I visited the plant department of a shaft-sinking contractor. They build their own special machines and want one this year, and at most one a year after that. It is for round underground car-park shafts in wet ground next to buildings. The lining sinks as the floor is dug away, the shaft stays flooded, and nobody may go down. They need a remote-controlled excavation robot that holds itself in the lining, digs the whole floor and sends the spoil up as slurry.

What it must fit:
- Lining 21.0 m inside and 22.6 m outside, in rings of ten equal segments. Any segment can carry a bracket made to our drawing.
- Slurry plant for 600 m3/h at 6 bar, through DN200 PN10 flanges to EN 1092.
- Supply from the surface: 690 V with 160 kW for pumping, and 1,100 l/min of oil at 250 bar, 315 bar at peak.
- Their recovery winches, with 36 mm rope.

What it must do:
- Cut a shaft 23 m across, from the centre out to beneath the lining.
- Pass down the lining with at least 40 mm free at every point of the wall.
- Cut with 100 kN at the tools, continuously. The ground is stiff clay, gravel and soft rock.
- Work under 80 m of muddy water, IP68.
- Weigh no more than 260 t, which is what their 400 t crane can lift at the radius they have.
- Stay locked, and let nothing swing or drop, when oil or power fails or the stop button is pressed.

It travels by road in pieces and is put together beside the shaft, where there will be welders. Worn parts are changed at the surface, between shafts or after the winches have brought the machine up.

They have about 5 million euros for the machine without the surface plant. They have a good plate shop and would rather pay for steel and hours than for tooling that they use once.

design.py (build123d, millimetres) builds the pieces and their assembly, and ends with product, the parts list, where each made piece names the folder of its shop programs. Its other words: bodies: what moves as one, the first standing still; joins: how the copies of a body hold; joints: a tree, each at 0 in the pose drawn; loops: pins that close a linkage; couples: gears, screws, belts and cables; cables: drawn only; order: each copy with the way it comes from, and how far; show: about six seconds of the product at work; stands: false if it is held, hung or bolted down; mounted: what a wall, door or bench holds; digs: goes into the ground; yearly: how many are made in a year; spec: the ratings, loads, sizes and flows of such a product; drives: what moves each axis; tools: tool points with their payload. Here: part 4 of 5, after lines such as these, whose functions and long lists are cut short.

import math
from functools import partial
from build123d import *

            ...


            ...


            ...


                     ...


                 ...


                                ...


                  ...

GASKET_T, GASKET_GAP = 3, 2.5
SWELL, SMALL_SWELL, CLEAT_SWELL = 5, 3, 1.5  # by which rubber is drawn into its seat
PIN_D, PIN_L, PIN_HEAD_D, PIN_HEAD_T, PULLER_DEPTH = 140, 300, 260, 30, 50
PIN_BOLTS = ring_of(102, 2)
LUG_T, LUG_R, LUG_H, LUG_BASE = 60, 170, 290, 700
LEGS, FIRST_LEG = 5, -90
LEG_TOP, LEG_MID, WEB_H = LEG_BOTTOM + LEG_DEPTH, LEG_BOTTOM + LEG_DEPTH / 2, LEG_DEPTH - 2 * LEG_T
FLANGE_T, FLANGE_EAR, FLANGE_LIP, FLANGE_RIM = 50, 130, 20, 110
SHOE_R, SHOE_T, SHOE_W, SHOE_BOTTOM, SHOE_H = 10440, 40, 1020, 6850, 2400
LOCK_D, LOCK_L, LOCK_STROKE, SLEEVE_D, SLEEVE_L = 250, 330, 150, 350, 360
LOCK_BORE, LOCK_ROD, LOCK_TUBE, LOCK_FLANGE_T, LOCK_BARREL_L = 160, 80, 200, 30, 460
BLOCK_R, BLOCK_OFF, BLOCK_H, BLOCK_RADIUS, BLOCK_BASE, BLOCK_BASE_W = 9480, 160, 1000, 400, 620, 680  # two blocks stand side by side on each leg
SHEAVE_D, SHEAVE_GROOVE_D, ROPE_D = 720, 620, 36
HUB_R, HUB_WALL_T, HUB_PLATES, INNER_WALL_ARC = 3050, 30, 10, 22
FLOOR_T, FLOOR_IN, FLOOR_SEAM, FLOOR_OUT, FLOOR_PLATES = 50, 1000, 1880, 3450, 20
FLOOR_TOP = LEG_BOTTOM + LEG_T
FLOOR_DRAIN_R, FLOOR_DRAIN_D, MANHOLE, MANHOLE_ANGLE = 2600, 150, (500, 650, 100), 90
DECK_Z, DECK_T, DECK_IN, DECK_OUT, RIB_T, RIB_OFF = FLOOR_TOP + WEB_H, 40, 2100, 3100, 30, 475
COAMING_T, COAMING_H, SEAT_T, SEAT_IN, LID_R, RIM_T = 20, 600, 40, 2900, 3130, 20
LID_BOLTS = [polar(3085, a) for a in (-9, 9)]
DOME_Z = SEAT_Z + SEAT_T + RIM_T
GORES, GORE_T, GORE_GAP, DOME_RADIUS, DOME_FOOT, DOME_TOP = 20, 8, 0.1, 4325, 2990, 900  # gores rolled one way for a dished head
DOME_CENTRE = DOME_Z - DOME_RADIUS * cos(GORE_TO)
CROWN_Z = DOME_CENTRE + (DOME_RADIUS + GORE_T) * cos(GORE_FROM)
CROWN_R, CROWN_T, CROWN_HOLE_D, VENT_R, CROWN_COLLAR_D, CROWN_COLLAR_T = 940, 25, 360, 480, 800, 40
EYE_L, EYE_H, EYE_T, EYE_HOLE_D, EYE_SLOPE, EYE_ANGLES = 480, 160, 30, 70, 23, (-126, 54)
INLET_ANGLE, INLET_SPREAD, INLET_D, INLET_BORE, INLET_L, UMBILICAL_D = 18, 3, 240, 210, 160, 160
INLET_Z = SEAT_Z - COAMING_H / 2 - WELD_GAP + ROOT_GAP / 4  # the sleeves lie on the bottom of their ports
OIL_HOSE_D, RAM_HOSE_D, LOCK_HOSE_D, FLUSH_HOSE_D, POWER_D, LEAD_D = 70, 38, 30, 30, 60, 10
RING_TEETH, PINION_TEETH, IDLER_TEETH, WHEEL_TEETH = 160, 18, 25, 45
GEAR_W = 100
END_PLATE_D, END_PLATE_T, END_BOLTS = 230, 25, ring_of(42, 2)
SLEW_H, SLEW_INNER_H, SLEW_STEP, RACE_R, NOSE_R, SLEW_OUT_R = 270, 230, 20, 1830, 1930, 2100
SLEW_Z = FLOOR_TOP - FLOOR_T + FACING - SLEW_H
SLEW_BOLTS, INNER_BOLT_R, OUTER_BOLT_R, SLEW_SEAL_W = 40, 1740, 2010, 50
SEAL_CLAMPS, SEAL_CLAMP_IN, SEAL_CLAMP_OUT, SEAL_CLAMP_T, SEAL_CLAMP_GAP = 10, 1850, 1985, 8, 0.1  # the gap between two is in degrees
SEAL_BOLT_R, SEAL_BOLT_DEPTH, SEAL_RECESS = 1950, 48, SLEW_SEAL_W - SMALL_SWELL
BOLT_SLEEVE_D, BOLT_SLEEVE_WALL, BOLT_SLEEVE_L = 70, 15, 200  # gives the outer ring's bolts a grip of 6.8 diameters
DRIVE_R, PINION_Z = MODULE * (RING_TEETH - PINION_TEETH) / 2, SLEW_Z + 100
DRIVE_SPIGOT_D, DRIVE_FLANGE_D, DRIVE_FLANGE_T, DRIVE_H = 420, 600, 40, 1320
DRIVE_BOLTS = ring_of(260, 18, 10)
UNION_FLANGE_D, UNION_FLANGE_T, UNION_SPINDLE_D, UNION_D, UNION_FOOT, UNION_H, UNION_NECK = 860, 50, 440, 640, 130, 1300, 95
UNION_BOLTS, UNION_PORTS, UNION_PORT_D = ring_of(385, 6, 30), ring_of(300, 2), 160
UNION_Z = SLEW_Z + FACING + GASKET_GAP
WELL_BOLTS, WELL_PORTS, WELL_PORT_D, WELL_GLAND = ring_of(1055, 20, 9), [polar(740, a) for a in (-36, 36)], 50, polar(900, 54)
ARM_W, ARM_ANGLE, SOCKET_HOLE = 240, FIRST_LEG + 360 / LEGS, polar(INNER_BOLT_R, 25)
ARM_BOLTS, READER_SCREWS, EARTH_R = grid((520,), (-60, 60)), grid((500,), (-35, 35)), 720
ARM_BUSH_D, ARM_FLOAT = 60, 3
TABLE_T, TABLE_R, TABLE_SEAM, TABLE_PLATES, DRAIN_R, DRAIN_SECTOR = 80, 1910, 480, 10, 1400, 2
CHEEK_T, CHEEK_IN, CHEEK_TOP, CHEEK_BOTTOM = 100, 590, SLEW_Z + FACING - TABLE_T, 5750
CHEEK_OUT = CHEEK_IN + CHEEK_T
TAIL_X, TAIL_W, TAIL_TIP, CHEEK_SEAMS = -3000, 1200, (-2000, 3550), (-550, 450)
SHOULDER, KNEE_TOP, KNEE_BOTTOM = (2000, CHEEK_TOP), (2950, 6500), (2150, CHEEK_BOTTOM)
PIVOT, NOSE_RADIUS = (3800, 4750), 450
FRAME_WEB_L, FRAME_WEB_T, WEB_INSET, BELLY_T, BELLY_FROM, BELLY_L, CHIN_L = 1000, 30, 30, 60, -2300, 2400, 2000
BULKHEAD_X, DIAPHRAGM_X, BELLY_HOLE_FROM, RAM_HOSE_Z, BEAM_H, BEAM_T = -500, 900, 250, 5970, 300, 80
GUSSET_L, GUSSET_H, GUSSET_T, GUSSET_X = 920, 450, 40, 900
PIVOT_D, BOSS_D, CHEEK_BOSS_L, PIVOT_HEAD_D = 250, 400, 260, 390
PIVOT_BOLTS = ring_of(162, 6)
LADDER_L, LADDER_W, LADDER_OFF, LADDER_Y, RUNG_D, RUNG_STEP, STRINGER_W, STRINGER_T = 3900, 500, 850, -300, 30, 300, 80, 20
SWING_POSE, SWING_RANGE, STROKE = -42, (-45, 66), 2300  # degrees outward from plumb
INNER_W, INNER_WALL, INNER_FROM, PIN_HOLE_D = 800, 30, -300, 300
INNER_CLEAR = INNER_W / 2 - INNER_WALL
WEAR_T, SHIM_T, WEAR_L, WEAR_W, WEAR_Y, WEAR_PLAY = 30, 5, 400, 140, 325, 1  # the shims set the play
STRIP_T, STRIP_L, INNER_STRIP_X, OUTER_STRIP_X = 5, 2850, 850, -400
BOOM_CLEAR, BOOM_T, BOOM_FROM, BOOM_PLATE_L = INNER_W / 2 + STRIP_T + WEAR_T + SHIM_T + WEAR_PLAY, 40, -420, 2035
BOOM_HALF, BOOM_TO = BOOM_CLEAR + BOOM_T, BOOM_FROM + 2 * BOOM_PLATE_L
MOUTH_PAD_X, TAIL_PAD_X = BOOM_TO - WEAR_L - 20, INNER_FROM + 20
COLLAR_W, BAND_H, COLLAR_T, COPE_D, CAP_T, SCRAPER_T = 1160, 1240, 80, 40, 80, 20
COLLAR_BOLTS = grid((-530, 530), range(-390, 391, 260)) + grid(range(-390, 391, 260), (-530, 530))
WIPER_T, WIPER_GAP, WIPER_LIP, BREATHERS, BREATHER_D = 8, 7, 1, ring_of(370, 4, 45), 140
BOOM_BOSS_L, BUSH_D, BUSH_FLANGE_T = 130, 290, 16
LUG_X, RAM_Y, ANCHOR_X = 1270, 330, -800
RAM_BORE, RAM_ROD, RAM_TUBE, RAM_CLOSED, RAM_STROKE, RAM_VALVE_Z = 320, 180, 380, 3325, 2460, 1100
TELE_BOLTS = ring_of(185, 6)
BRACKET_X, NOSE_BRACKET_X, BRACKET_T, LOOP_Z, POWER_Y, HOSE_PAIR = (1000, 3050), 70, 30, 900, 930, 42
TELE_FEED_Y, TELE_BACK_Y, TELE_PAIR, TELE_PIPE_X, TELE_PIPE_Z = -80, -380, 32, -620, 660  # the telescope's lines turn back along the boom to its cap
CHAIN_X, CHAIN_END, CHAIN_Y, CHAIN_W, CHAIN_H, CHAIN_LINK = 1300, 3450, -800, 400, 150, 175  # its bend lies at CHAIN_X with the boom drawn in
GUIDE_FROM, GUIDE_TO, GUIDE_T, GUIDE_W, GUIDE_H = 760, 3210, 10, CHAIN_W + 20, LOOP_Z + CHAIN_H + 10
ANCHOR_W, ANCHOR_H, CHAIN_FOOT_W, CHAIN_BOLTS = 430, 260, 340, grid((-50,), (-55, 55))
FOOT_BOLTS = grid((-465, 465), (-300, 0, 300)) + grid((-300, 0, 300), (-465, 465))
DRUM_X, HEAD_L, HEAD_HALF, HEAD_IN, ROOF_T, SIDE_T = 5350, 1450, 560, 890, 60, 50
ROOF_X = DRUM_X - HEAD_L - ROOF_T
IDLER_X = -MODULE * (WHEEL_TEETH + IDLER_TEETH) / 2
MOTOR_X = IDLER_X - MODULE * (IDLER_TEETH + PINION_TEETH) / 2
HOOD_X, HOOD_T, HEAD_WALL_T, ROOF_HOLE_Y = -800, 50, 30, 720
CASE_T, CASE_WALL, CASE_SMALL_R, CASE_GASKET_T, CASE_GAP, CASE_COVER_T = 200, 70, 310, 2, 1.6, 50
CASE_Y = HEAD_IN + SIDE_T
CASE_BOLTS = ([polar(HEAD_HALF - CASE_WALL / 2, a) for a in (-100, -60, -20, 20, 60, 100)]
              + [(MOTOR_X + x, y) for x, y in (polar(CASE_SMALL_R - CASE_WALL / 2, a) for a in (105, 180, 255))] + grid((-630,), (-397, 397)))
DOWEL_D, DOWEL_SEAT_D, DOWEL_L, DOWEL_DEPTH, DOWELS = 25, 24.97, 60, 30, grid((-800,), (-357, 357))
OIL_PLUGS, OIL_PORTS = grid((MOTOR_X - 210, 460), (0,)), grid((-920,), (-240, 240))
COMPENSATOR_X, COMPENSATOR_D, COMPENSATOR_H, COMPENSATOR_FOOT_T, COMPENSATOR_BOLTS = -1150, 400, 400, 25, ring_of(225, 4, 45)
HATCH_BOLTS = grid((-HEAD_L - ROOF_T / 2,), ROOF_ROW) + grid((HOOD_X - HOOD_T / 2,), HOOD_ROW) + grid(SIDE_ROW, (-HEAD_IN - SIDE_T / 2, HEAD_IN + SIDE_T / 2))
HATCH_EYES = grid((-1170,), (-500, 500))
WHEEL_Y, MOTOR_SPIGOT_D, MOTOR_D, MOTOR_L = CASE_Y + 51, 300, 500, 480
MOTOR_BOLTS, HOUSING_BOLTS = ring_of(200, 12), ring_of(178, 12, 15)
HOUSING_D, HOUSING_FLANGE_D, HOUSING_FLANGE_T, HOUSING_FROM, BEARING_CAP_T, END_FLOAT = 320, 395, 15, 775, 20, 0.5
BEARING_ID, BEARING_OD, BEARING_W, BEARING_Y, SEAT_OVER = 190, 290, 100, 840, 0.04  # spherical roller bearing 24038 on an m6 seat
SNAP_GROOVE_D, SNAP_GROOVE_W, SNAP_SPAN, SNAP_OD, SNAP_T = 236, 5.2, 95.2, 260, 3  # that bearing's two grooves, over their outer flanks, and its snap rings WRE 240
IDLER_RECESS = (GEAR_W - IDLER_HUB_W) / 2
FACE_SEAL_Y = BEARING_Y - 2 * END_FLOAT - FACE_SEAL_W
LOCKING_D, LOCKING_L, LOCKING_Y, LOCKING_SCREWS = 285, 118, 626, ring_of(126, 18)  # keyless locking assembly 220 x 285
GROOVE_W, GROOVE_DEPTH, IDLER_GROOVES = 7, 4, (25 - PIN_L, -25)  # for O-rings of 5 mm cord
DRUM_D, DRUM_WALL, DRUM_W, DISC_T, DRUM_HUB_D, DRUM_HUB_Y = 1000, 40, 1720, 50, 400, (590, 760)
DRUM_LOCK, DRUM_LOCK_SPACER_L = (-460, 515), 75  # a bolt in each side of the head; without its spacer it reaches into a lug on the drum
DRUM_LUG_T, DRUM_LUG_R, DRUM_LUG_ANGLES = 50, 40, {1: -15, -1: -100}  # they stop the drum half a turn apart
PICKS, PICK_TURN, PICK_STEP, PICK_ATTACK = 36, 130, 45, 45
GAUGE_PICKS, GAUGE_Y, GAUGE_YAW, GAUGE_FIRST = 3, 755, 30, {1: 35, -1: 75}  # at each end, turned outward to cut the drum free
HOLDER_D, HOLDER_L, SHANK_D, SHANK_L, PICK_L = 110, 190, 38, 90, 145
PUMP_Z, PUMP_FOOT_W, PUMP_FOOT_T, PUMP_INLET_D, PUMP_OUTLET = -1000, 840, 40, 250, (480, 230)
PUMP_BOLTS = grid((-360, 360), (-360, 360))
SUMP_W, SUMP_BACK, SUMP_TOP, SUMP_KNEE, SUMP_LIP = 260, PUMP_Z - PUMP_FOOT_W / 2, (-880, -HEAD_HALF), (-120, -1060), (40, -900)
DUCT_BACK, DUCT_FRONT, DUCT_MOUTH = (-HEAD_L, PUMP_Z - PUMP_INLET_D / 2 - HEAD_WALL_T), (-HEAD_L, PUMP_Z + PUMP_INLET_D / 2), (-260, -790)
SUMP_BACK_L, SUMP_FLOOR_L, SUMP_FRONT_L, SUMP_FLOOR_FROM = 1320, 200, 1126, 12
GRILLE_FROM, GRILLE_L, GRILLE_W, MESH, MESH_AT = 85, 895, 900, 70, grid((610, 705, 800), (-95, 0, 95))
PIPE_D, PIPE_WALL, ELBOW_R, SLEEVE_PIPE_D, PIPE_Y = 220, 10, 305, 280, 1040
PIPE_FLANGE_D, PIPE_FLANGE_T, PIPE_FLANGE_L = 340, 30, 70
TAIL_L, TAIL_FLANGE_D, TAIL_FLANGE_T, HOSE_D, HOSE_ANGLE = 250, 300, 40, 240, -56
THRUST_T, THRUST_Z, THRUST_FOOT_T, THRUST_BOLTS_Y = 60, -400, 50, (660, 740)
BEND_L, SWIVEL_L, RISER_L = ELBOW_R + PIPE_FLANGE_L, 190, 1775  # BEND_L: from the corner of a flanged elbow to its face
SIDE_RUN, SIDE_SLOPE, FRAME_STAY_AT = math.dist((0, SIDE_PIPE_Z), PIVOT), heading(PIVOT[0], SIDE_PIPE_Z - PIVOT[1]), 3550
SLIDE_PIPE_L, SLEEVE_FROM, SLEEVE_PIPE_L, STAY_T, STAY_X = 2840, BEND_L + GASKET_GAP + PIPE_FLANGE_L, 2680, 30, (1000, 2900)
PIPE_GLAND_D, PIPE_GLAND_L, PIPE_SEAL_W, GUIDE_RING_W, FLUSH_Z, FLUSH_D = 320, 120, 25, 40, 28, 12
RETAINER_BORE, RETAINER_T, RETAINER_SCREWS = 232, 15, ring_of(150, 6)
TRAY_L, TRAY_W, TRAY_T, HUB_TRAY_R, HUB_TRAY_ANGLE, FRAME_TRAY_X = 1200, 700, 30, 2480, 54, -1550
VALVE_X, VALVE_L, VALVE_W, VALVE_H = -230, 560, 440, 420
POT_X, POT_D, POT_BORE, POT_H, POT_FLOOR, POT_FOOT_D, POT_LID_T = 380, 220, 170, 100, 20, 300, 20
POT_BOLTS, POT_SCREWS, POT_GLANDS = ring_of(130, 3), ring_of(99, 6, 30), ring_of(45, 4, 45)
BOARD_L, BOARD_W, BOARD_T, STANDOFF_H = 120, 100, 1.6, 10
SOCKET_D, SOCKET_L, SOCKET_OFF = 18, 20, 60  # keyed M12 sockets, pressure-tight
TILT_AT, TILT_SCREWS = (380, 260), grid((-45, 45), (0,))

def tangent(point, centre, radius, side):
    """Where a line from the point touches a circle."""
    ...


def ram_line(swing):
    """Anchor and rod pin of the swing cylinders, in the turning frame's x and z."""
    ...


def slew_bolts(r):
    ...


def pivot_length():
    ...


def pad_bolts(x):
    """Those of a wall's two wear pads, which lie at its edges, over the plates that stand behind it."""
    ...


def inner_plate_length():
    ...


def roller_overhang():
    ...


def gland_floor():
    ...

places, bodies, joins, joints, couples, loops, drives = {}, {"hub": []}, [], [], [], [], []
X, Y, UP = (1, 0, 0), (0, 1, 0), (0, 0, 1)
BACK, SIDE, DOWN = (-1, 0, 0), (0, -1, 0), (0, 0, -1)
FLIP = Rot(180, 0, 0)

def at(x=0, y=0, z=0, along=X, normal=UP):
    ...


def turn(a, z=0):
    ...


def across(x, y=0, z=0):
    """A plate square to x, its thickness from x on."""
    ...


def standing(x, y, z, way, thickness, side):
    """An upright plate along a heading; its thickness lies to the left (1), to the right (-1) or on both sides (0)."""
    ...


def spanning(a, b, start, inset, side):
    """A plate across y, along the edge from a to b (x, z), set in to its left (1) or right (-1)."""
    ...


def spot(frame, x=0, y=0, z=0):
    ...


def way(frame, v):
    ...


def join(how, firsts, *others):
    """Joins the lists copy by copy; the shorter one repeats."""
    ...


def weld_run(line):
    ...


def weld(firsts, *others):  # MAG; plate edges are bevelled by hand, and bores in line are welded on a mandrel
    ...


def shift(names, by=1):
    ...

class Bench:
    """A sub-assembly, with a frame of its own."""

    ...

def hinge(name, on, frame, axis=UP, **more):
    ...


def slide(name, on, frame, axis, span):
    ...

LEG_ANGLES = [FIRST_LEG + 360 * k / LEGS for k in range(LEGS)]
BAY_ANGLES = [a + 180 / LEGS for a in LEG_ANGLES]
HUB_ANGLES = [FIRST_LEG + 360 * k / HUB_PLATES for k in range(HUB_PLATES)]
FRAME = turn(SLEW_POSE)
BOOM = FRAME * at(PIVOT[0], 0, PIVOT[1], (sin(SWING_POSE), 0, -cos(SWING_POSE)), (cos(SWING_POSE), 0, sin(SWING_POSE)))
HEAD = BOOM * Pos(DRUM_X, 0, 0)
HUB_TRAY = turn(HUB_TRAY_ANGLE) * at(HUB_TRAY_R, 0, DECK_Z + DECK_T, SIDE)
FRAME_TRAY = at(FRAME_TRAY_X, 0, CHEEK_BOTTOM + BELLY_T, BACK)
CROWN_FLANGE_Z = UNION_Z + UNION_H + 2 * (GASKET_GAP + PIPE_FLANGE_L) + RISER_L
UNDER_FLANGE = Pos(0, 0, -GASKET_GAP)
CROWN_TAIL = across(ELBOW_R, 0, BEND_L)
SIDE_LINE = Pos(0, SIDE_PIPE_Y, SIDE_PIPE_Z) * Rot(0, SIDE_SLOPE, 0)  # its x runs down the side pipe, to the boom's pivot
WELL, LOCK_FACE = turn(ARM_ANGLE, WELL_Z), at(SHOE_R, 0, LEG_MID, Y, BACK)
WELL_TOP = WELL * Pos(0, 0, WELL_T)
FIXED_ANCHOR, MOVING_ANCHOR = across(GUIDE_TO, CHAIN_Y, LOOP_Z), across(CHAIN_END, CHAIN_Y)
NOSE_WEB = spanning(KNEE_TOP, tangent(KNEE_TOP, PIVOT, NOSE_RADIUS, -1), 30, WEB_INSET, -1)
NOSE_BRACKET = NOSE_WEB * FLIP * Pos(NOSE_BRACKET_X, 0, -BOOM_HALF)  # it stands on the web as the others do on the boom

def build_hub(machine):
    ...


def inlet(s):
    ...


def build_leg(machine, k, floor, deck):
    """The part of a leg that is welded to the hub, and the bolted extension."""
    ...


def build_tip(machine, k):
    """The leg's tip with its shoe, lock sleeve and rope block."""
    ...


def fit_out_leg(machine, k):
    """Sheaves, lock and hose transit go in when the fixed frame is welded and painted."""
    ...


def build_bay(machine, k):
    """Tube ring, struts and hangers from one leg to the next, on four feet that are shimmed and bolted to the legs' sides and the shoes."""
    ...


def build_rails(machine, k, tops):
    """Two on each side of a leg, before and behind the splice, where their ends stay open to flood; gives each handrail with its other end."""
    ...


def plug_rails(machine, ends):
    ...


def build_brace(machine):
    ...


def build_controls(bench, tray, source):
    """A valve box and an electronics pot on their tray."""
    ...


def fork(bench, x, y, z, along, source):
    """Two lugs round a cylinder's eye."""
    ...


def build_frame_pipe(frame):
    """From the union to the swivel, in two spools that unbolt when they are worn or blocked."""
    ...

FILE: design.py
def build_turning_frame(machine):
    frame = Bench("turning frame", FRAME, "slew")
    centre = frame.put("Table centre", Pos(0, 0, CHEEK_TOP))
    table = frame.put_round("Table sector", [turn(360 * k / TABLE_PLATES, CHEEK_TOP) for k in range(TABLE_PLATES)], odd=(DRAIN_SECTOR, "Drain sector"))
    weld(table, centre, shift(table))

    def side(s):
        lie = standing(0, s * CHEEK_IN, 0, 0, CHEEK_T, s)
        names = ("Pipe cheek" if s > 0 else "Middle cheek", "Rear cheek", "Front cheek", "Tail cheek", "Nose cheek")
        middle, rear, front, tail, nose = [frame.put(name, lie, source=(0, s, 0), travel=1500) for name in names]
        weld(middle, rear, front, [table[2 * s], table[3 * s]])
        weld(rear, tail, [table[4 * s]])
        weld(front, nose, [table[s]])
        boss = frame.put("Cheek boss", at(PIVOT[0], s * CHEEK_IN, PIVOT[1], normal=(0, s, 0)), source=(0, s, 0), travel=200)
        weld(boss, nose)
        gussets = frame.put("Table gusset", *[standing(x, s * CHEEK_OUT, CHEEK_TOP, 90 * s, GUSSET_T, 0) for x in (-GUSSET_X, GUSSET_X)], source=DOWN, travel=2000)
        weld(gussets, rear + front, [table[4 * s], table[s]])
        return middle, rear, front, tail, nose

    near = side(-1)
    webs = partial(frame.put, source=Y, travel=2500)
    tail_edge, lower = ((TAIL_X, CHEEK_BOTTOM), TAIL_TIP), tangent(KNEE_BOTTOM, PIVOT, NOSE_RADIUS, 1)
    diaphragms = webs("Bulkhead", at(BULKHEAD_X, 0, CHEEK_TOP, DOWN, X)) + webs("Open frame web", at(DIAPHRAGM_X, 0, CHEEK_TOP, DOWN, X))
    belly = webs("Belly plate", Pos(BELLY_FROM, 0, CHEEK_BOTTOM))
    weld(frame.put("Tray", FRAME_TRAY, source=Y, travel=2500), belly)
    top_web = spanning(SHOULDER, KNEE_TOP, 20, WEB_INSET, -1)
    fronts = webs("Chin plate", Pos(BELLY_FROM + BELLY_L, 0, CHEEK_BOTTOM)) + webs("Open frame web", top_web)
    noses = webs("Frame web", NOSE_WEB, spanning(KNEE_BOTTOM, lower, 30, WEB_INSET, 1))
    backs = [webs("Frame web", spanning(*tail_edge, 200 + k * FRAME_WEB_L, WEB_INSET, 1))[0] for k in range(2)]
    far = side(1)
    for middle, rear, front, tail, nose in (near, far):
        weld(diaphragms, middle + front)
        weld(belly, middle, rear)
        weld(fronts, front)
        weld(noses, nose)
        weld(backs, tail)
    weld(diaphragms, [table[TABLE_PLATES // 2], table[0]])
    weld(belly, fronts[:1], diaphragms[:1])
    weld(frame.put("Frame pipe stay", SIDE_LINE * across(FRAME_STAY_AT) * Rot(0, 0, -90), source=Y, travel=300), far[4])
    bracket = frame.put("Hose bracket", NOSE_BRACKET * across(0), source=way(NOSE_BRACKET, UP), travel=500)
    weld(bracket, noses[:1])
    weld(frame.put("Belly beam", at(ANCHOR_X - LUG_BASE / 2, 0, CHEEK_BOTTOM, DOWN, BACK), source=DOWN, travel=500), belly, near[1], far[1])
    for s in (1, -1):
        weld(fork(frame, ANCHOR_X, s * RAM_Y, CHEEK_BOTTOM - LUG_H, X, DOWN), belly)

    ladder = Bench("ladder", FRAME * spanning(*tail_edge, 0, WEB_INSET, 1) * FLIP * Pos(0, -LADDER_Y), "slew")
    level, edges = LADDER_OFF + STRINGER_W / 2, (-LADDER_W / 2, LADDER_W / 2)
    stringers = ladder.put("Ladder stringer", *[at(-100, y, level, UP, X) for y in edges])
    rungs = ladder.put("Ladder rung", *[at(x, (STRINGER_T - LADDER_W) / 2, level, normal=Y) for x in range(50, LADDER_L - 100, RUNG_STEP)], travel=100)
    weld(rungs, stringers[:1], stringers[1:])
    stays = ladder.put("Ladder stay", *[Pos(x, y) for x in (500, 2000) for y in edges], source=DOWN, travel=100)
    weld(stays, stringers)
    frame.fit(ladder, BACK, 1000)
    weld(stays, [backs[0], backs[0], backs[1], backs[1]])
    middle, rear_face = CHEEK_TOP - FRAME_WEB_L / 2, BULKHEAD_X + BELLY_T
    frame.grommet("Bulkhead grommet", at(rear_face, 0, middle, Y, BACK), diaphragms[:1], (-3000, 0, 0))
    frame.grommet("Web grommet", across(DIAPHRAGM_X, 0, middle), diaphragms[1:], (1000, 0, 0), (2400, 0, -2300))
    frame.grommet("Web grommet", top_web * Pos(FRAME_WEB_L / 2, 0, FRAME_WEB_T) * FLIP, fronts[1:], (1000, 0, 500))
    for y in (-RAM_Y, RAM_Y):
        frame.grommet("Grommet", at(rear_face, y, RAM_HOSE_Z, Y, BACK), diaphragms[:1], (-3000, 0, 0))
        frame.grommet("Grommet", Pos(BELLY_FROM + BELLY_L - BELLY_HOLE_FROM, y, CHEEK_BOTTOM + BELLY_T) * FLIP, belly, (0, 0, -500))
    frame.bracket_cleats(NOSE_BRACKET * across(0), bracket, [TELE_FEED_Y])
    frame.ports("Screw plug", turn(360 * DRAIN_SECTOR / TABLE_PLATES, CHEEK_TOP) * FLIP, [(DRAIN_R, 0)])
    build_controls(frame, FRAME_TRAY, BACK)

    ring = Bench("slewing ring", Pos(0, 0, SLEW_Z))
    ring.step([ring.place("Slewing inner ring", FRAME, "slew"), ring.place("Slewing outer ring", turn(FIRST_LEG))])
    join("press", ring.put("Slew seal", Pos(0, 0, SLEW_STEP - SMALL_SWELL), source=DOWN, travel=200), ["Slewing outer ring-1"])
    clamps = turn(FIRST_LEG, SLEW_STEP - SEAL_CLAMP_T)
    ring.put("Seal clamp", *[clamps * turn(360 * k / SEAL_CLAMPS) for k in range(SEAL_CLAMPS)], source=DOWN, travel=200)
    ring.bolt("Bolt M16x50", clamps * FLIP, slew_bolts(SEAL_BOLT_R))
    frame.fit(ring, UP, 500)  # on flange sealant, as is the outer ring
    frame.bolt("Bolt M36x300", Pos(0, 0, SLEW_Z + SLEW_INNER_H), slew_bolts(INNER_BOLT_R))
    union, stator = Bench("rotary union", Pos(0, 0, UNION_Z)), turn(ARM_ANGLE)
    rotor = union.step([union.place("Union rotor", FRAME, "slew"), union.place("Union stator", stator)])[:1]
    join("press", union.put("Encoder ring", Pos(0, 0, 10), source=DOWN, travel=100, body="slew"), rotor)  # a steel band, sold 0.5 under size and stretched on
    union.put("Encoder head", stator, source=DOWN, travel=200)
    union.bolt("Screw M8x30", stator * Pos(0, 0, UNION_FOOT - 12) * FLIP, READER_SCREWS)
    frame.put("Union gasket", Pos(0, 0, UNION_Z - GASKET_GAP), travel=500)
    frame.fit(union, UP, 500)
    frame.bolt("Bolt M24x80", Pos(0, 0, UNION_Z + UNION_FLANGE_T), UNION_BOLTS)
    build_frame_pipe(frame)
    machine.fit(frame, DOWN, 1500)
    machine.put("Bolt sleeve", *[turn(FIRST_LEG, FLOOR_TOP) * Pos(x, y) for x, y in slew_bolts(OUTER_BOLT_R)], travel=1500)
    machine.bolt("Bolt M36x300", turn(FIRST_LEG, FLOOR_TOP + BOLT_SLEEVE_L), slew_bolts(OUTER_BOLT_R))
    hinge("slew", "hub", Pos(0, 0, SLEW_Z), range=[-190, 190])


def close_well(machine):
    """The well holds 2.2 m3 of oil; its two compensators take up 45 degrees of warming, and the union's rubber bushes and seal give to the ring's run-out."""
    cover, rear = Bench("well cover", WELL), WELL_TOP * turn(180)
    front = cover.put("Well cover", Pos())
    weld(front, cover.put("Ported well cover", turn(180)))
    machine.put("Well gasket", WELL * UNDER_FLANGE)
    machine.fit(cover)
    machine.bolt("Bolt M20x60", WELL_TOP, WELL_BOLTS)
    join("press", front, machine.put("Arm bush", *[WELL * Pos(x, y) for x, y in ARM_BOLTS]))
    machine.bolt("Bolt M24x70", WELL_TOP * Pos(0, 0, ARM_FLOAT), ARM_BOLTS)
    machine.link_seal("Well seal", WELL, ["Union stator-1"])
    machine.put("Earth lug", WELL_TOP * Pos(EARTH_R, 0))
    machine.bolt("Screw M8x20", WELL_TOP * Pos(0, 0, 4), [(EARTH_R, 0)])
    machine.put("Penetrator", WELL_TOP * Pos(*WELL_GLAND), travel=100)
    for port in WELL_PORTS:
        machine.compensator(rear * Pos(*port))
    for k, a in enumerate(BAY_ANGLES):
        machine.cleat("Well plug", turn(a, FLOOR_TOP - FLOOR_T + 10) * Pos(*SOCKET_HOLE), [f"Drive floor-{k + 1}"])


def build_slew_drives(machine):
    for k, a in enumerate(BAY_ANGLES):
        name, seat, level = f"slew pinion {k + 1}", turn(a) * Pos(DRIVE_R, 0, FLOOR_TOP), PINION_Z - FLOOR_TOP
        drive = Bench(f"slew drive {k + 1}", seat, name)
        drive.unit(Pos(), ("Slew drive", "hub"), ("Slew drive shaft", name))
        pinion = drive.put("Pinion", Pos(0, 0, level), source=DOWN, travel=200)
        drive.put("End plate", Pos(0, 0, level) * FLIP, source=DOWN, travel=50)
        drive.bolt("Bolt M24x60", Pos(0, 0, level - END_PLATE_T) * FLIP, END_BOLTS)
        machine.fit(drive, UP, 2000)  # on flange sealant
        machine.bolt("Bolt M24x80", seat * Pos(0, 0, DRIVE_FLANGE_T), DRIVE_BOLTS)
        hinge(name, "hub", seat)
        couples.append({"follows": name, "drive": "slew", "ratio": RING_TEETH / PINION_TEETH, "between": [pinion[0], "Slewing inner ring-1"]})
    # The pressure limiter follows the drum's radius, so that the drum meets 150 kN sideways at most; it slews with the drum drawn out of the cut.
    drives.append({"joint": "slew", "by": ["Slew drive-1", "Slew drive shaft-1"], "rated": 1_500_000, "peak": 1_890_000, "speed": 3, "brake": True})


def build_drum():
    drum = Bench("drum", HEAD, "drum")
    shell = drum.put("Drum shell", at(0, -DRUM_W / 2, 0, normal=Y))
    for s in (1, -1):
        end = at(normal=(0, s, 0))
        web = drum.put("Drum disc", end * Pos(0, 0, (sum(DRUM_HUB_Y) - DISC_T) / 2), source=(0, s, 0), travel=400)
        weld(web, shell, drum.put("Drum hub", end, source=(0, s, 0), travel=400))
    lacing = [(PICK_TURN * k, PICK_STEP * (k - (PICKS - 1) / 2), 0) for k in range(PICKS)]
    lacing += [(GAUGE_FIRST[s] + 360 * k / GAUGE_PICKS, s * GAUGE_Y, s * GAUGE_YAW) for s in (1, -1) for k in range(GAUGE_PICKS)]
    attack = at(0, 0, 0, (-sin(PICK_ATTACK), 0, -cos(PICK_ATTACK)), (cos(PICK_ATTACK), 0, -sin(PICK_ATTACK)))
    seats = [Rot(0, a, 0) * Pos(DRUM_D / 2, y, 0) * Rot(yaw, 0, 0) * attack for a, y, yaw in lacing]
    holders = [drum.put("Pick holder", seat, source=way(seat, UP), travel=300)[0] for seat in seats]
    weld(holders, shell)
    for s, a in DRUM_LUG_ANGLES.items():
        lug = Rot(0, a, 0) * at(0, s * (DRUM_W / 2 - DRUM_LUG_T), 0, normal=(0, s, 0))
        weld(drum.put("Drum lug", lug, source=way(lug, X), travel=300), shell)
    # A pick turns in a slit spring sleeve, sold 2 mm over size, and it is the sleeve that grips the bore
    join("press", holders, [drum.put("Pick", seat * Pos(0, 0, HOLDER_L), source=way(seat, UP), travel=120)[0] for seat in seats])
    return drum

def build_gear_train(head, s):
    """One side of the drum's drive: motor, pinion, idler, wheel, and the shaft in its bearing."""
    hand = "far" if s > 0 else "near"
    pinion_body, idler_body, side, out = f"{hand} motor", f"{hand} idler", at(normal=(0, s, 0)), (0, s, 0)
    on = lambda x, z: side * Pos(x, 0, z)
    number = 1 if s > 0 else 2
    shaft = head.put("Drum shaft", side, source=out, travel=700, body="drum")
    join("clamp", head.put("Locking assembly", on(0, LOCKING_Y), source=out, travel=700, body="drum"), shaft, [f"Drum hub-{number}"])
    housing = Bench(f"{hand} bearing housing", HEAD * side, "telescope")
    join("press", housing.put("Bearing housing", Pos()), housing.put("Face seal", Pos(0, 0, FACE_SEAL_Y), travel=300))  # by the cassette's own O-ring
    head.fit(housing, out, 500)  # on flange sealant, as is the motor
    bearing = head.unit(on(0, BEARING_Y), ("Bearing inner ring", "drum"), ("Bearing outer ring", "telescope"), source=out, travel=400)
    join("press", shaft, bearing[:1])  # shrunk on
    head.put("Bearing cap", on(0, CASE_Y + HOUSING_FLANGE_T), source=out, travel=300)
    head.bolt("Bolt M16x60", on(0, CASE_Y + HOUSING_FLANGE_T + BEARING_CAP_T), HOUSING_BOLTS)
    inside = on(0, HEAD_IN) * FLIP
    for piece, port in zip(("Hose coupling", "Screw plug"), OIL_PORTS[::s]):
        head.ports(piece, inside, [port], (0, 0, 1200))
    motor = head.unit(on(MOTOR_X, HEAD_IN), ("Drum motor", "telescope"), ("Drum motor rotor", pinion_body), path=[(0, -s * 210, 0), (0, 0, 1000)])
    head.bolt("Bolt M24x80", on(MOTOR_X, CASE_Y), MOTOR_BOLTS)
    head.put("Shaft spacer", on(0, BEARING_Y + BEARING_W), source=out, travel=300, body="drum")
    gears = []
    for piece, x, body in (("Drum wheel", 0, "drum"), ("Pinion", MOTOR_X, pinion_body)):
        gears += head.put(piece, on(x, WHEEL_Y), source=out, travel=300, body=body)
        head.put("End plate", on(x, WHEEL_Y + GEAR_W), source=out, travel=100, body=body)
        head.bolt("Bolt M24x60", on(x, WHEEL_Y + GEAR_W + END_PLATE_T), END_BOLTS, body)
    idler = Bench(idler_body, HEAD * on(IDLER_X, WHEEL_Y), idler_body)
    gears += idler.put("Idler", Pos())
    rollers = idler.unit(Pos(0, 0, -roller_overhang()), ("Idler inner ring", "telescope"), ("Idler outer ring", idler_body), travel=200)
    join("press", gears[2:], rollers[1:])
    for z, source in ((IDLER_RECESS - SNAP_T, DOWN), (GEAR_W - IDLER_RECESS, UP)):
        join("snap", idler.put("Snap ring", Pos(0, 0, z), source=source, travel=100), rollers[1:])
    for end, source in ((Pos(0, 0, -roller_overhang()) * FLIP, DOWN), (Pos(0, 0, GEAR_W + roller_overhang()), UP)):
        join("press", rollers[:1], idler.put("Idler bush", end, source=source, travel=100, body="telescope"))
    head.fit(idler, out, 300)
    cover_y = CASE_Y + CASE_T + CASE_GAP
    dowels = head.put("Dowel", *[on(x, CASE_Y + CASE_T - DOWEL_DEPTH) * Pos(0, y) for x, y in DOWELS], source=out, travel=100)
    join("press", [f"Gear case-{number}"], dowels)
    head.put("Case gasket", on(0, CASE_Y + CASE_T), source=out, travel=100)
    head.put("Case cover", on(0, cover_y), source=out, travel=100)
    cover = on(0, cover_y + CASE_COVER_T)
    head.bolt("Bolt M24x80", cover, CASE_BOLTS)
    pin = Bench(f"{hand} idler pin", HEAD * cover * Pos(IDLER_X, 0), "telescope")
    join("press", pin.put("Idler pin", Pos()), *[pin.put("Pin O-ring", Pos(0, 0, z), source=DOWN, travel=PIN_L) for z in IDLER_GROOVES[::-1]])  # stretched on
    head.fit(pin, out, PIN_L + 20)
    head.bolt("Bolt M20x60", cover * Pos(IDLER_X, 0, PIN_HEAD_T), PIN_BOLTS)
    head.ports("Screw plug", cover, OIL_PLUGS)
    lock = on(0, CASE_Y) * Pos(*DRUM_LOCK)
    head.put("Drum lock spacer", lock, source=out, travel=300)
    head.bolt("Bolt M36x120", lock * Pos(0, 0, DRUM_LOCK_SPACER_L), [(0, 0)])  # greased, not locked
    hinge(idler_body, "telescope", HEAD * Pos(IDLER_X, s * WHEEL_Y, 0), Y)
    hinge(pinion_body, "telescope", HEAD * Pos(MOTOR_X, s * HEAD_IN, 0), Y)
    couples.append({"follows": idler_body, "drive": "drum", "ratio": -WHEEL_TEETH / IDLER_TEETH, "between": [gears[2], gears[0]]})
    couples.append({"follows": pinion_body, "drive": idler_body, "ratio": -IDLER_TEETH / PINION_TEETH, "between": [gears[1], gears[2]]})
    return motor


def build_head():
    head = Bench("boom and cutter head", HEAD, "telescope")
    roof_x = ROOF_X - DRUM_X
    roof = head.put("Head roof", across(roof_x))
    sides = head.put("Head side", *[at(0, s * HEAD_IN, 0, normal=(0, s, 0)) for s in (1, -1)], source=X)
    back = head.put("Head back", Pos(-HEAD_L, 0, -HEAD_HALF), source=X)
    hood = head.put("Hood", across(HOOD_X - HOOD_T), source=X)
    weld(sides, roof, back, hood)
    weld(back, roof, hood)
    deck = head.put("Pump deck", across(roof_x, 0, PUMP_Z), source=DOWN, travel=200)
    weld(deck, roof)
    near = head.put("Sump side", standing(0, -SUMP_W / 2, 0, 0, HEAD_WALL_T, -1), source=DOWN, travel=1000)
    duct = [head.put(piece, spanning(a, b, start, 0, 1), source=Y, travel=600)[0] for piece, a, b, start in
            (("Sump front", DUCT_FRONT, DUCT_MOUTH, 2.2), ("Sump back", DUCT_BACK, SUMP_KNEE, 2.2), ("Sump floor", SUMP_KNEE, SUMP_LIP, SUMP_FLOOR_FROM))]
    far = head.put("Sump side", standing(0, SUMP_W / 2, 0, 0, HEAD_WALL_T, 1), source=Y, travel=600)
    weld(duct, near, far)
    weld(near + far, deck, back, head.put("Grille", spanning(SUMP_TOP, SUMP_LIP, GRILLE_FROM, 0, 1), source=X, travel=1500))
    for s, side in zip((1, -1), sides):
        weld(head.put("Gear case", at(0, s * CASE_Y, 0, normal=(0, s, 0)), source=(0, s, 0), travel=200), [side])
    weld(fork(head, roof_x - LUG_H, 0, 0, DOWN, BACK), roof)
    foot = head.put("Chain foot", Pos(CHAIN_END - DRUM_X, CHAIN_FOOT_W / 2 - CASE_Y, ANCHOR_H / 2), source=BACK, travel=200)
    weld(foot, roof, head.anchor(Pos(-DRUM_X, 0, 0) * MOVING_ANCHOR, DOWN))
    head.grommet("Grommet", at(-HEAD_L, -ROOF_HOLE_Y, 0, Y, BACK), roof)
    head.fit(build_drum(), X, 1600)
    motors = [build_gear_train(head, s) for s in (1, -1)]
    head.compensator(Pos(COMPENSATOR_X, 0, HEAD_WALL_T - HEAD_HALF))
    hatch = Bench("hatch", HEAD * Pos(0, 0, HEAD_HALF), "telescope")
    weld(hatch.put("Head hatch", Pos(roof_x, 0)), hatch.put("Hatch eye", *[across(x, y, HEAD_WALL_T) for x, y in HATCH_EYES], travel=100))
    head.fit(hatch, UP, 100)
    head.bolt("Bolt M24x60", Pos(0, 0, HEAD_HALF + HEAD_WALL_T), HATCH_BOLTS)
    hinge("drum", "telescope", HEAD, Y)
    drives.append({"joint": "drum", "by": motors[0], "rated": 95_000, "peak": 95_000, "speed": 192, "brake": False})  # its limiter is set to 250 bar

    head.frame = BOOM
    cylinder_end = at(BOOM_FROM, 0, 0, UP, X)
    cylinder = head.unit(cylinder_end, ("Telescope barrel", "swing"), ("Telescope rod", "telescope"), source=BACK, travel=500)
    head.pin(at(ROOF_X - LUG_H, PIN_L / 2, 0, UP, Y))
    inner = Bench("inner boom", BOOM, "telescope")
    tail, nose = box_girder(inner, (("Inner tail", INNER_FROM), ("Inner nose", INNER_FROM + inner_plate_length())), INNER_CLEAR, INNER_WALL)
    weld(inner.put("Boom foot", across(ROOF_X - FLANGE_T), source=X, travel=100), nose)
    weld_strips(inner, INNER_STRIP_X, INNER_W / 2, Pos(), tail, nose)
    for s, side in zip((1, -1), nose[1:3]):
        inner.cleat("Boom plug", at(ROOF_X - LUG_H, s * INNER_CLEAR, 0, normal=(0, s, 0)), [side])
    head.fit(inner, BACK, 4500)
    head.bolt("Bolt M36x90", at(ROOF_X - FLANGE_T, 0, 0, Y, BACK), FOOT_BOLTS)
    slide("telescope", "swing", BOOM, X, [0, STROKE])
    # 220/140 pulls so at 250 and 315 bar; it pushes as hard, its limiter being set to 150 and its port relief to 187 bar. The brake is a counterbalance valve
    drives.append({"joint": "telescope", "by": cylinder, "rated": 560_000, "peak": 710_000, "speed": 50, "brake": True})

    pump = at(ROOF_X, 0, PUMP_Z, Y, BACK)
    head.put("Slurry pump", pump, source=BACK, travel=500)
    head.bolt("Bolt M24x80", pump * Pos(0, 0, PUMP_FOOT_T), PUMP_BOLTS)
    reach, x = PUMP_OUTLET[0] + GASKET_GAP, ROOF_X - PUMP_OUTLET[1]
    pipe, outlet = Bench("pump pipe", BOOM, "telescope"), at(x, reach, PUMP_Z, normal=Y)
    line = [pipe.put("Pipe flange", outlet),
            pipe.put("Outlet pipe", outlet * Pos(0, 0, PIPE_FLANGE_L), source=Y, travel=100),
            pipe.put("Elbow", at(x, PIPE_Y - ELBOW_R, PUMP_Z, UP, Y), source=Y, travel=100),
            pipe.put("Link pipe", Pos(x, PIPE_Y, PUMP_Z + ELBOW_R), travel=100)]
    weld(pipe.put("Thrust stay", Pos(x, PIPE_Y, THRUST_Z - THRUST_T / 2), travel=200), line[-1])
    line += [pipe.put("Elbow", at(x, PIPE_Y, -ELBOW_R, BACK, UP), travel=100),
             pipe.put("Sliding pipe", at(x - ELBOW_R, PIPE_Y, 0, Y, BACK), source=BACK, travel=100)]  # welded with 309L wire
    weld_run(line)
    head.put("Flange gasket", outlet * UNDER_FLANGE, source=Y, travel=500)
    head.fit(pipe, Y, 500)
    head.bolt_flange(outlet)
    head.bolt("Bolt M24x80", at(ROOF_X - THRUST_FOOT_T, 0, THRUST_Z, Y, BACK), grid(THRUST_BOLTS_Y, (0,)))

    head.fit(build_outer_boom(), BACK, 4300)
    head.step([head.place("Chain bend", Pos(CHAIN_X, CHAIN_Y, LOOP_Z), "swing"), head.place("Chain run", Pos(CHAIN_X, CHAIN_Y, 0))], BACK, 3000)
    for anchor, body in ((FIXED_ANCHOR, "swing"), (MOVING_ANCHOR, "telescope")):
        head.bolt("Bolt M16x50", anchor * Pos(0, 0, BRACKET_T), CHAIN_BOLTS, body)
    for wall in fit_pads(head, TAIL_PAD_X, INNER_W / 2, Pos(), BACK):
        head.bolt("Bolt M24x60", wall * Pos(0, 0, -INNER_WALL) * FLIP, pad_bolts(0), way_in=[(-1000, 0, 0)])
    cap = cylinder_end * FLIP
    head.put("Boom cap", cap, source=BACK, travel=100, body="swing")
    head.bolt("Bolt M24x120", cap * Pos(0, 0, CAP_T), COLLAR_BOLTS, "swing")
    head.bolt("Bolt M36x120", cap * Pos(0, 0, CAP_T), TELE_BOLTS, "swing")
    return head


def box_girder(bench, lengths, clear, thickness):
    """Two (name, start) lengths of four plates each; gives the bottom, far side, near side and top of each."""
    bottoms = [bench.put(f"{name} plate", Pos(x, 0, -clear - thickness)) for name, x in lengths]
    sides = [bench.put(f"{name} side", *[standing(x, s * clear, 0, 0, thickness, s) for s in (1, -1)]) for name, x in lengths]
    tops = [bench.put(f"{name} plate", Pos(x, 0, clear)) for name, x in lengths]
    for k in range(2):
        weld(sides[k], bottoms[k], tops[k])
    boxes = [bottoms[k] + sides[k] + tops[k] for k in range(2)]
    weld(*boxes)
    return boxes


def boom_walls(x, half, facing):
    """The faces of a boom's bottom, far side, near side and top."""
    return [Rot(a, 0, 0) * Pos(x, 0, half) * facing for a in (180, -90, 90, 0)]


def weld_strips(bench, x, half, facing, *boxes):
    for k, wall in enumerate(boom_walls(x, half, facing)):
        strips = bench.put("Slide strip", *[wall * Pos(0, y) for y in (-WEAR_Y, WEAR_Y)], source=BACK, travel=STRIP_L + 1500)
        weld(strips, *[[box[k]] for box in boxes])


def fit_pads(bench, x, half, facing, source):
    """Eight wear pads on their shims, on the walls of a boom; gives the walls' faces."""
    walls = boom_walls(x, half, facing)
    for piece, z in (("Pad shim", 0), ("Wear pad", SHIM_T)):
        bench.put(piece, *[wall * Pos(0, y, z) for wall in walls for y in (-WEAR_Y, WEAR_Y)], source=source, travel=WEAR_L + 200)
    return walls


def build_outer_boom():
    boom = Bench("outer boom", BOOM, "swing")
    root, mouth = box_girder(boom, (("Boom root", BOOM_FROM), ("Boom mouth", BOOM_FROM + BOOM_PLATE_L)), BOOM_CLEAR, BOOM_T)
    weld_strips(boom, OUTER_STRIP_X, BOOM_CLEAR, FLIP, root, mouth)
    bands = []
    for x, box in ((LUG_X - LUG_BASE / 2 - COLLAR_T, root), (LUG_X + LUG_BASE / 2, mouth), (MOUTH_PAD_X - 100, mouth)):
        bands += boom.put("Boom band", across(x), source=X)
        weld(bands[-1:], box)
    weld(boom.put("Boom collar", across(BOOM_FROM), source=BACK, travel=200), root)
    weld(boom.put("Boom collar", across(BOOM_TO - COLLAR_T), source=X, travel=200), mouth)
    seats, bosses = [at(0, s * BOOM_CLEAR, 0, normal=(0, s, 0)) for s in (1, -1)], []
    for s, seat, side in zip((1, -1), seats, root[1:3]):
        bosses += boom.put("Boom boss", seat, source=(0, s, 0), travel=200)
        weld(bosses[-1:], [side])
        weld(fork(boom, LUG_X, s * RAM_Y, -BOOM_HALF - LUG_H, X, DOWN), root[:1])
    brackets = boom.put("Hose bracket", *[across(x) for x in BRACKET_X], travel=500)
    weld(brackets, [root[3], mouth[3]])
    stays = boom.put("Boom pipe stay", *[at(x, PIPE_Y, 0, DOWN, X) for x in STAY_X], source=Y, travel=200)
    weld(stays, [root[1], mouth[1]])
    sleeve, gland_foot = boom.put("Sleeve pipe", across(SLEEVE_FROM, PIPE_Y), source=X), across(SLEEVE_FROM + SLEEVE_PIPE_L, PIPE_Y)
    gland = boom.put("Pipe gland", gland_foot, source=X, travel=600)
    weld(sleeve, stays, gland, boom.put("Sleeve flange", at(SLEEVE_FROM, PIPE_Y, 0, Y, BACK), source=BACK, travel=800))
    weld(gland, boom.put("Flush nipple", Pos(SLEEVE_FROM + SLEEVE_PIPE_L + FLUSH_Z, PIPE_Y, PIPE_GLAND_D / 2), travel=100))
    near, far = [standing(GUIDE_FROM, CHAIN_Y + s * GUIDE_W / 2, LOOP_Z / 2, 0, GUIDE_T, s) for s in (1, -1)]
    guide = boom.put("Guide side", near, source=SIDE, travel=200)
    weld(guide, bands)
    walls = boom.put("Guide wall", *[Pos(GUIDE_FROM, CHAIN_Y, LOOP_Z / 2 + z) for z in (GUIDE_H / 2, -GUIDE_H / 2 - GUIDE_T)], source=SIDE, travel=500)
    guide = guide + boom.put("Guide side", far, source=SIDE, travel=200)
    weld(walls, guide[:1], guide[1:])
    weld(boom.anchor(FIXED_ANCHOR, X), guide, walls[:1])
    boom.put("Sleeve liner", across(SLEEVE_FROM - PIPE_FLANGE_L, PIPE_Y), source=BACK)
    boom.put("Guide ring", gland_foot * Pos(0, 0, gland_floor()), source=X, travel=200)
    join("press", gland, boom.put("Pipe seal", gland_foot * Pos(0, 0, gland_floor() + GUIDE_RING_W), source=X, travel=100))
    boom.put("Seal retainer", gland_foot * Pos(0, 0, PIPE_GLAND_L), source=X, travel=100)
    boom.bolt("Screw M8x30", gland_foot * Pos(0, 0, PIPE_GLAND_L + RETAINER_T), RETAINER_SCREWS)
    for x, bracket, telescope_ways in zip(BRACKET_X, brackets, ([TELE_FEED_Y, TELE_BACK_Y], [])):
        boom.bracket_cleats(across(x), [bracket], telescope_ways)
    for seat, boss in zip(seats, bosses):
        join("press", [boss], boom.put("Pivot bush", seat * Pos(0, 0, BOOM_BOSS_L), source=way(seat, UP), travel=150))
    for wall in fit_pads(boom, MOUTH_PAD_X, BOOM_CLEAR, FLIP, X):
        boom.bolt("Bolt M24x70", wall * Pos(0, 0, -BOOM_T) * FLIP, pad_bolts(0))
    boom.put("Boom wiper", across(BOOM_TO), source=X, travel=100)
    boom.put("Scraper", across(BOOM_TO + WIPER_GAP), source=X, travel=100)
    boom.bolt("Bolt M24x60", across(BOOM_TO + WIPER_GAP + SCRAPER_T), COLLAR_BOLTS)
    return boom


def ram_frame(s):
    anchor, eye = ram_line(SWING_POSE)
    dx, dz = polar(1, heading(eye[0] - anchor[0], eye[1] - anchor[1]))
    return FRAME * at(anchor[0], s * RAM_Y, anchor[1], (-dz, 0, dx), (dx, 0, dz))


def hang_boom(machine):
    anchor, eye = ram_line(SWING_POSE)
    out = math.dist(anchor, eye) - RAM_CLOSED
    hinge("swing", "slew", BOOM, SIDE, range=[a - SWING_POSE for a in SWING_RANGE])
    for s, hand in ((1, "far"), (-1, "near")):
        barrel, rod, ram = f"{hand} swing barrel", f"{hand} swing rod", ram_frame(s)
        machine.step([machine.place("Swing barrel", ram, barrel), machine.place("Swing rod", ram * Pos(0, 0, out), rod)], DOWN, 1500)
        machine.pin(FRAME * at(anchor[0], s * (RAM_Y + PIN_L / 2), anchor[1], normal=(0, s, 0)), "slew")
        hinge(barrel, "slew", ram, Y, range=[-15, 15])
        slide(rod, barrel, ram, UP, [-out, RAM_STROKE - out])
        loops.append({"between": [rod, "swing"], "at": spot(FRAME, eye[0], s * RAM_Y, eye[1]), "axis": way(FRAME, Y)})
    machine.fit(build_head(), way(BOOM, UP), 1500)
    for s in (1, -1):
        face = FRAME * at(PIVOT[0], s * (CHEEK_IN + CHEEK_BOSS_L), PIVOT[1], normal=(0, s, 0))
        machine.put("Pivot pin", face, source=way(face, UP), travel=pivot_length() + 20, body="slew")
        machine.bolt("Bolt M24x60", face * Pos(0, 0, PIN_HEAD_T), PIVOT_BOLTS, "slew")
        machine.pin(BOOM * at(LUG_X, s * (RAM_Y + PIN_L / 2), -BOOM_HALF - LUG_H, normal=(0, s, 0)), "swing")
    # The slurry crosses the pivot in a swivel joint on its axis; the joint is unbolted to draw the far pin, or to rod the line both ways
    inner, outer = BOOM * at(0, PIPE_Y + ELBOW_R, 0, X, Y), FRAME * SIDE_LINE * at(SIDE_RUN, -ELBOW_R, 0, BACK, SIDE)
    flanges = [(half * at(BEND_L, 0, -ELBOW_R, UP, BACK), body) for half, body in ((inner, "swing"), (outer, "slew"))]
    for flange, body in flanges:
        machine.put("Flange gasket", flange * UNDER_FLANGE, source=way(flange, UP), travel=100, body=body)
    machine.step([machine.place("Swivel inner", inner, "swing"), machine.place("Swivel outer", outer, "slew")], way(FRAME, Y), 1500)
    machine.bolt_flange(*flanges[0], further=2 * [[(0, 0, -1400), (1500, 0, 0)]])
    machine.bolt_flange(*flanges[1], aside=1500)
    drives.append({"joint": "swing", "by": ["Swing barrel-1", "Swing rod-1"], "rated": 2_150_000, "peak": 2_700_000, "speed": 2, "brake": True})


def close_hub(machine):
    build_controls(machine, HUB_TRAY, UP)
    tilt = HUB_TRAY * Pos(*TILT_AT, TRAY_T)
    machine.put("Inclinometer", tilt, travel=1000)
    machine.bolt("Screw M8x30", tilt * Pos(0, 0, 12), TILT_SCREWS)
    riser, foot, head = Bench("riser"), turn(ARM_ANGLE, UNION_Z + UNION_H + GASKET_GAP), turn(HOSE_ANGLE, CROWN_FLANGE_Z)
    weld(riser.put("Riser", foot * Pos(0, 0, PIPE_FLANGE_L)), riser.put("Pipe flange", foot, source=DOWN, travel=100), riser.put("Tapped pipe flange", head * UNDER_FLANGE * FLIP, travel=100))
    machine.put("Flange gasket", foot * UNDER_FLANGE)
    machine.fit(riser, UP, 1000)
    machine.bolt_flange(foot)
    for k, s in enumerate((-1, 1)):
        machine.cleat("Inlet seal", inlet(s) * Pos(0, 0, 10), [f"Inlet sleeve-{k + 1}"])

    lid = Bench("lid")
    rims = lid.put_round("Lid rim", [turn(a, DOME_Z - RIM_T) for a in HUB_ANGLES])
    angles = [FIRST_LEG + 360 * k / GORES for k in range(GORES)]
    gores = lid.put_round("Lid gore", [turn(a, DOME_CENTRE) for a in angles])
    crowns = lid.put_round("Lid crown", [turn(FIRST_LEG + a, CROWN_Z) for a in (0, 180)])
    weld(rims, shift(rims), gores[0::2], gores[1::2])
    weld(gores, shift(gores), [crowns[cos(a - FIRST_LEG) < 0] for a in angles])
    weld(crowns[:1], crowns[1:])
    for a in EYE_ANGLES:
        foot = turn(a, DOME_CENTRE) * Rot(0, EYE_SLOPE, 0) * across(-EYE_T / 2, 0, DOME_RADIUS + GORE_T)
        weld(lid.put("Lifting eye", foot, travel=300), [gores[round((a - FIRST_LEG) * GORES / 360)]])
    weld(lid.put("Crown collar", Pos(0, 0, CROWN_Z + CROWN_T), travel=100), crowns)
    machine.fit(lid, UP, 1500)
    machine.link_seal("Crown seal", Pos(0, 0, CROWN_Z + CROWN_COLLAR_T), ["Crown collar-1"])
    machine.bolt("Bolt M24x60", turn(FIRST_LEG, DOME_Z), ring_of(math.hypot(*LID_BOLTS[0]), 2 * HUB_PLATES, heading(*LID_BOLTS[1])))
    outlet = Bench("crown outlet", head)
    flange = outlet.put("Crown flange", Pos())
    weld(outlet.put("Crown elbow", Pos(0, 0, PIPE_FLANGE_L), travel=100), flange, outlet.put("Crown hose tail", CROWN_TAIL, source=X, travel=100))
    machine.put("Flange gasket", head * UNDER_FLANGE, travel=300)
    machine.fit(outlet, UP, 300)
    machine.bolt_flange(head)
    tail = head * CROWN_TAIL
    hose = machine.put("Hose end", tail * Pos(0, 0, TAIL_FLANGE_T), source=way(tail, UP), travel=TAIL_L)
    join("press", ["Crown hose tail-1"], hose)  # over the tail's grooves
    for shell in (tail, tail * turn(180)):
        join("clamp", hose, machine.put("Hose clamp", shell, source=way(shell, X), travel=300))


def build_machine():
    machine = Bench("machine")
    floor, deck = build_hub(machine)
    tops = [build_leg(machine, k, floor, deck) for k in range(LEGS)]
    for k in range(LEGS):
        build_tip(machine, k)
    build_brace(machine)
    for k in range(LEGS):
        build_bay(machine, k)
    plug_rails(machine, [end for k in range(LEGS) for end in build_rails(machine, k, tops[k])])
    for k in range(LEGS):
        fit_out_leg(machine, k)
    build_turning_frame(machine)
    close_well(machine)
    build_slew_drives(machine)
    hang_boom(machine)
    close_hub(machine)
    return machine.steps


order = build_machine()


# ---- Hoses and cables
# Supply, all from the surface through two umbilicals:
#   oil, 250 bar (315 peak), 1100 l/min, out and back -> hub valve box, and through the rotary union -> frame valve box
#   690 V, 170 A from a drive at the surface, behind 200 A fuses and an earth-fault relay -> slip rings -> slurry pump
#   the earth core -> the union's earth terminal, its own slip ring to the pump, and a strap to the hub
#   24 V, 8 A behind a 10 A fuse, CAN, and a pair of stop cores for each board -> terminals of the union -> hub board, and through six slip rings -> frame board
#   clean water, 60 l/min at 8 bar -> a way of the union -> gland of the sliding pipe
#   grease, from a timed pump -> hub valve box -> slew seal
# Hub board: outputs 1, 2 slew valve (five motors in parallel), 3 brake release, 4, 5 lock valve (five cylinders), 1 A each;
#   inputs: the five brake switches in series, the level switches of the well's two compensators;
#   CAN: the valve box's pressure limiters and transducers, a stroke transducer in each lock cylinder, the sheaves' load pins, slew encoder and inclinometer.
#   The winches are freed only when all five locks read drawn in, and the drum only when all five read out.
#   The winches stop when a load pin reads 32 t, which is 16 t a fall. Its lead joins the lock's.
# Frame board: outputs 1, 2 swing valve (two cylinders), 3, 4 telescope valve, 5, 6 drum valve (two motors);
#   inputs: drum speed sensor, level switch of the head's compensator; CAN: the valve box's pressure limiters and transducers, and the stroke transducers.
#   The bus is terminated at the surface and by the link on this board.
# Sensor leads lie beside the hoses, and end on terminals in the valve box.
# The stop button at the surface opens both stop pairs, which carry the boards' valve supply, the pump's contactor and the power pack's dump valve:
#   the spools centre, the brakes set, and the oil runs to the tank.
# The drum's hoses are compact spiral hose, DN50, that bends to a radius of 320.
# The sheathed bundle to a slew drive (two hoses, brake line, drain) or to a lock (two hoses, transducer lead) is drawn as one line,
#   and the drain of the drum motors, which lies with their return hose, is left out
HOSE, UMBILICAL, ROPE, LINE = "#e2b42c plastic", "#9a8070 plastic", "steel", "black rubber"
TERMINAL_H = 8.5
cables = []


def on(body, frame, *points, radius=None):
    return [(body, body, (frame * Pos(*point)).position, radius) for point in points]


def over_pivot(radius, frame, point):
    return [("slew", "swing", (frame * Pos(*point)).position, radius)]


def round_hub(*points):
    """Points of the hub as (radius, angle, z)."""
    return on("hub", Pos(), *[(*polar(r, a), z) for r, a, z in points])


def lay(d, finish, *runs, radius=None):
    """A cable along the runs' corners, each rounded to the radius or to 3.3 diameters."""
    corners = [corner for run in runs for corner in run]
    ways = [(b[2] - a[2]).normalized() for a, b in zip(corners, corners[1:])]
    through = [(*corners[0][1:3], ways[0])]
    for (first, second, corner, wide), before, after in zip(corners[1:], ways, ways[1:]):
        reach = (wide or radius or 3.3 * d) * tan(before.get_angle(after) / 2)
        through += [(first, corner - before * reach, before), (second, corner + after * reach, after)] if reach > 1 else [(first, corner, after)]
    through.append((*corners[-1][1:3], ways[-1]))
    cables.append({"d": d, "finish": finish, "through": [[body, [round(v, 1) for v in p], [round(v, 4) for v in w]] for body, p, w in through]})


def lay_surface_lines():
    crown, inlet_z, top = CROWN_FLANGE_Z + BEND_L, INLET_Z, 21650
    lay(HOSE_D, HOSE, round_hub((ELBOW_R + TAIL_L, HOSE_ANGLE, crown), (1250, HOSE_ANGLE, crown), (2800, -55, 9950), (4000, -61, 9200), (6300, -57, LEG_TOP),
                                (10000, -53, 7330), (9950, -54, top)))
    oil, power = [round_hub((4700, a, top), (4150, a, 11250), (3800, a, inlet_z), (r, a, inlet_z)) for r, a in ((1750, INLET_ANGLE + INLET_SPREAD), (2400, INLET_ANGLE - INLET_SPREAD))]
    lay(UMBILICAL_D, UMBILICAL, oil, on("hub", HUB_TRAY, (-330, -900, 270), (-330, -VALVE_W / 2, 270)))
    lay(UMBILICAL_D, UMBILICAL, power, round_hub((1750, ARM_ANGLE, 8650), (1000, ARM_ANGLE, 8080), (UNION_D / 2 + 20, ARM_ANGLE, 8080)))
    fall = (SHEAVE_GROOVE_D + ROPE_D) / 2 + 1
    for a, y in grid(LEG_ANGLES, (-BLOCK_OFF, BLOCK_OFF)):
        lay(ROPE_D, ROPE, on("hub", turn(a) * Pos(BLOCK_R, y, 0), *[(s * fall, 0, z) for s in (-1, 1) for z in (top, LEG_TOP + BLOCK_H - fall)[::-s]]), radius=fall - 1)


def lay_pot_leads(body, tray):
    """Bus, sensor and solenoid leads to the valve box; gives the start of the supply lead, which has six cores."""
    terminal = TRAY_T + POT_FLOOR + STANDOFF_H + BOARD_T + TERMINAL_H
    starts = [on(body, tray, (POT_X + x, y, terminal), (POT_X + x, y, 260 if x < 0 else 320)) for x, y in POT_GLANDS]
    for k, z in enumerate((320, 260, 260)):
        lay(LEAD_D, LINE, starts[k], on(body, tray, (VALVE_X + VALVE_L / 2, POT_GLANDS[k][1], z)))
    return starts[3]


def lay_hub_lines():
    box = partial(on, "hub", HUB_TRAY)
    for x in (-130, -40):
        lay(OIL_HOSE_D, LINE, box((x, -VALVE_W / 2, 120), (x, -750, 120), (x, -1500, -760), (x, math.sqrt((UNION_D / 2) ** 2 - x ** 2) - HUB_TRAY_R, -760)))
    for k, bay in enumerate((1, 0, 4, 3, 2)):
        x, a = VALVE_X + 200 - 100 * k, BAY_ANGLES[bay]
        for d, y, z, aside, socket in ((50, -100, 700, 0, 0), (LEAD_D, -40, 760, SOCKET_OFF, SOCKET_L)):
            level, aside = DECK_Z + DECK_T + z, aside * (1 if bay == 4 else -1)
            past_riser = round_hub((500, a - 90, level)) if bay == 4 else []
            lay(d, LINE, box((x, y, TRAY_T + VALVE_H), (x, y, z), (x, -500, z)), past_riser, round_hub((DRIVE_R + aside, a, level), (DRIVE_R + aside, a, FLOOR_TOP + DRIVE_H + socket)))
    for k in range(LEGS):
        x, y, z, a = -700 - 70 * k, 70 * k - 160, LEG_MID + 60 * k, HUB_TRAY_ANGLE + 360 / LEGS * (k + 1)
        lay(LOCK_HOSE_D, LINE, box((VALVE_X - VALVE_L / 2, y, 120), (x, y, 120), (x, -720, 120), (x, -720, z - DECK_Z - DECK_T)),
            round_hub(*[(1950, a - 180 / LEGS * j, z) for j in range(2 * k, -1, -1)], (2700, a, LEG_MID), (SHOE_R - SLEEVE_L - LOCK_BARREL_L, a, LEG_MID)))
        for s in (1, -1):  # from a load pin, down the side of the leg's tip and in through the lock's window
            pin_z, plug = LEG_TOP + BLOCK_H, BLOCK_OFF + PIN_L / 2 + PIN_HEAD_T + SOCKET_L
            down = [(BLOCK_R + SOCKET_OFF, s * aside, level) for aside, level in ((plug, pin_z), (400, pin_z), (400, 8520), (318, 8300), (318, 7300))]
            lay(LEAD_D, LINE, on("hub", turn(a), *down, (9720, s * 60, 7300), (9720, s * 60, LEG_MID - 80)))
    lay(LEAD_D, "#9ab02c plastic", on("hub", WELL_TOP, (EARTH_R - 45, 0, 6.5), (560, 0, 6.5), (450, 0, 120), (UNION_D / 2, 0, 120)))
    lay(LEAD_D, LINE, lay_pot_leads("hub", HUB_TRAY), box((410, -450, 90)), round_hub((UNION_D / 2 + 20, 36, 8080)))
    (x, y), tilt_top, reader_z = TILT_AT, TRAY_T + 45, UNION_Z + 70
    lay(LEAD_D, LINE, box((VALVE_X + VALVE_L / 2, 180, 200), (x - 15, y, 200), (x - 15, y, tilt_top)))
    lay(LEAD_D, LINE, box((x + 15, y, tilt_top), (x + 15, y, 140), (700, y, 140), (700, -500, 140)),
        on("hub", turn(ARM_ANGLE), (*WELL_GLAND, 8350), (*WELL_GLAND, reader_z), (750, 0, reader_z), (READER_SCREWS[0][0] + 48, 0, reader_z)))
    for k, port in enumerate(WELL_PORTS):
        x, z = VALVE_X - 230 - 25 * k, 300 + 40 * k
        lay(LEAD_D, LINE, box((x, -VALVE_W / 2, z), (x, -900, z)), round_hub((750, 100, 8300 + z)), on("hub", WELL_TOP * turn(180), (*port, 800), (*port, COMPENSATOR_H)))
    grease_z = SLEW_Z + SLEW_STEP + SLEW_SEAL_W / 2
    lay(LEAD_D, LINE, box((30, -VALVE_W / 2, 250), (30, -450, 250)),
        round_hub(*[(2020, HUB_TRAY_ANGLE - 2, z) for z in (DECK_Z, 7700)]),
        round_hub(*[(r, HUB_TRAY_ANGLE, z) for r, z in ((FLOOR_DRAIN_R, 7700), (FLOOR_DRAIN_R, grease_z), (SLEW_OUT_R, grease_z))]))
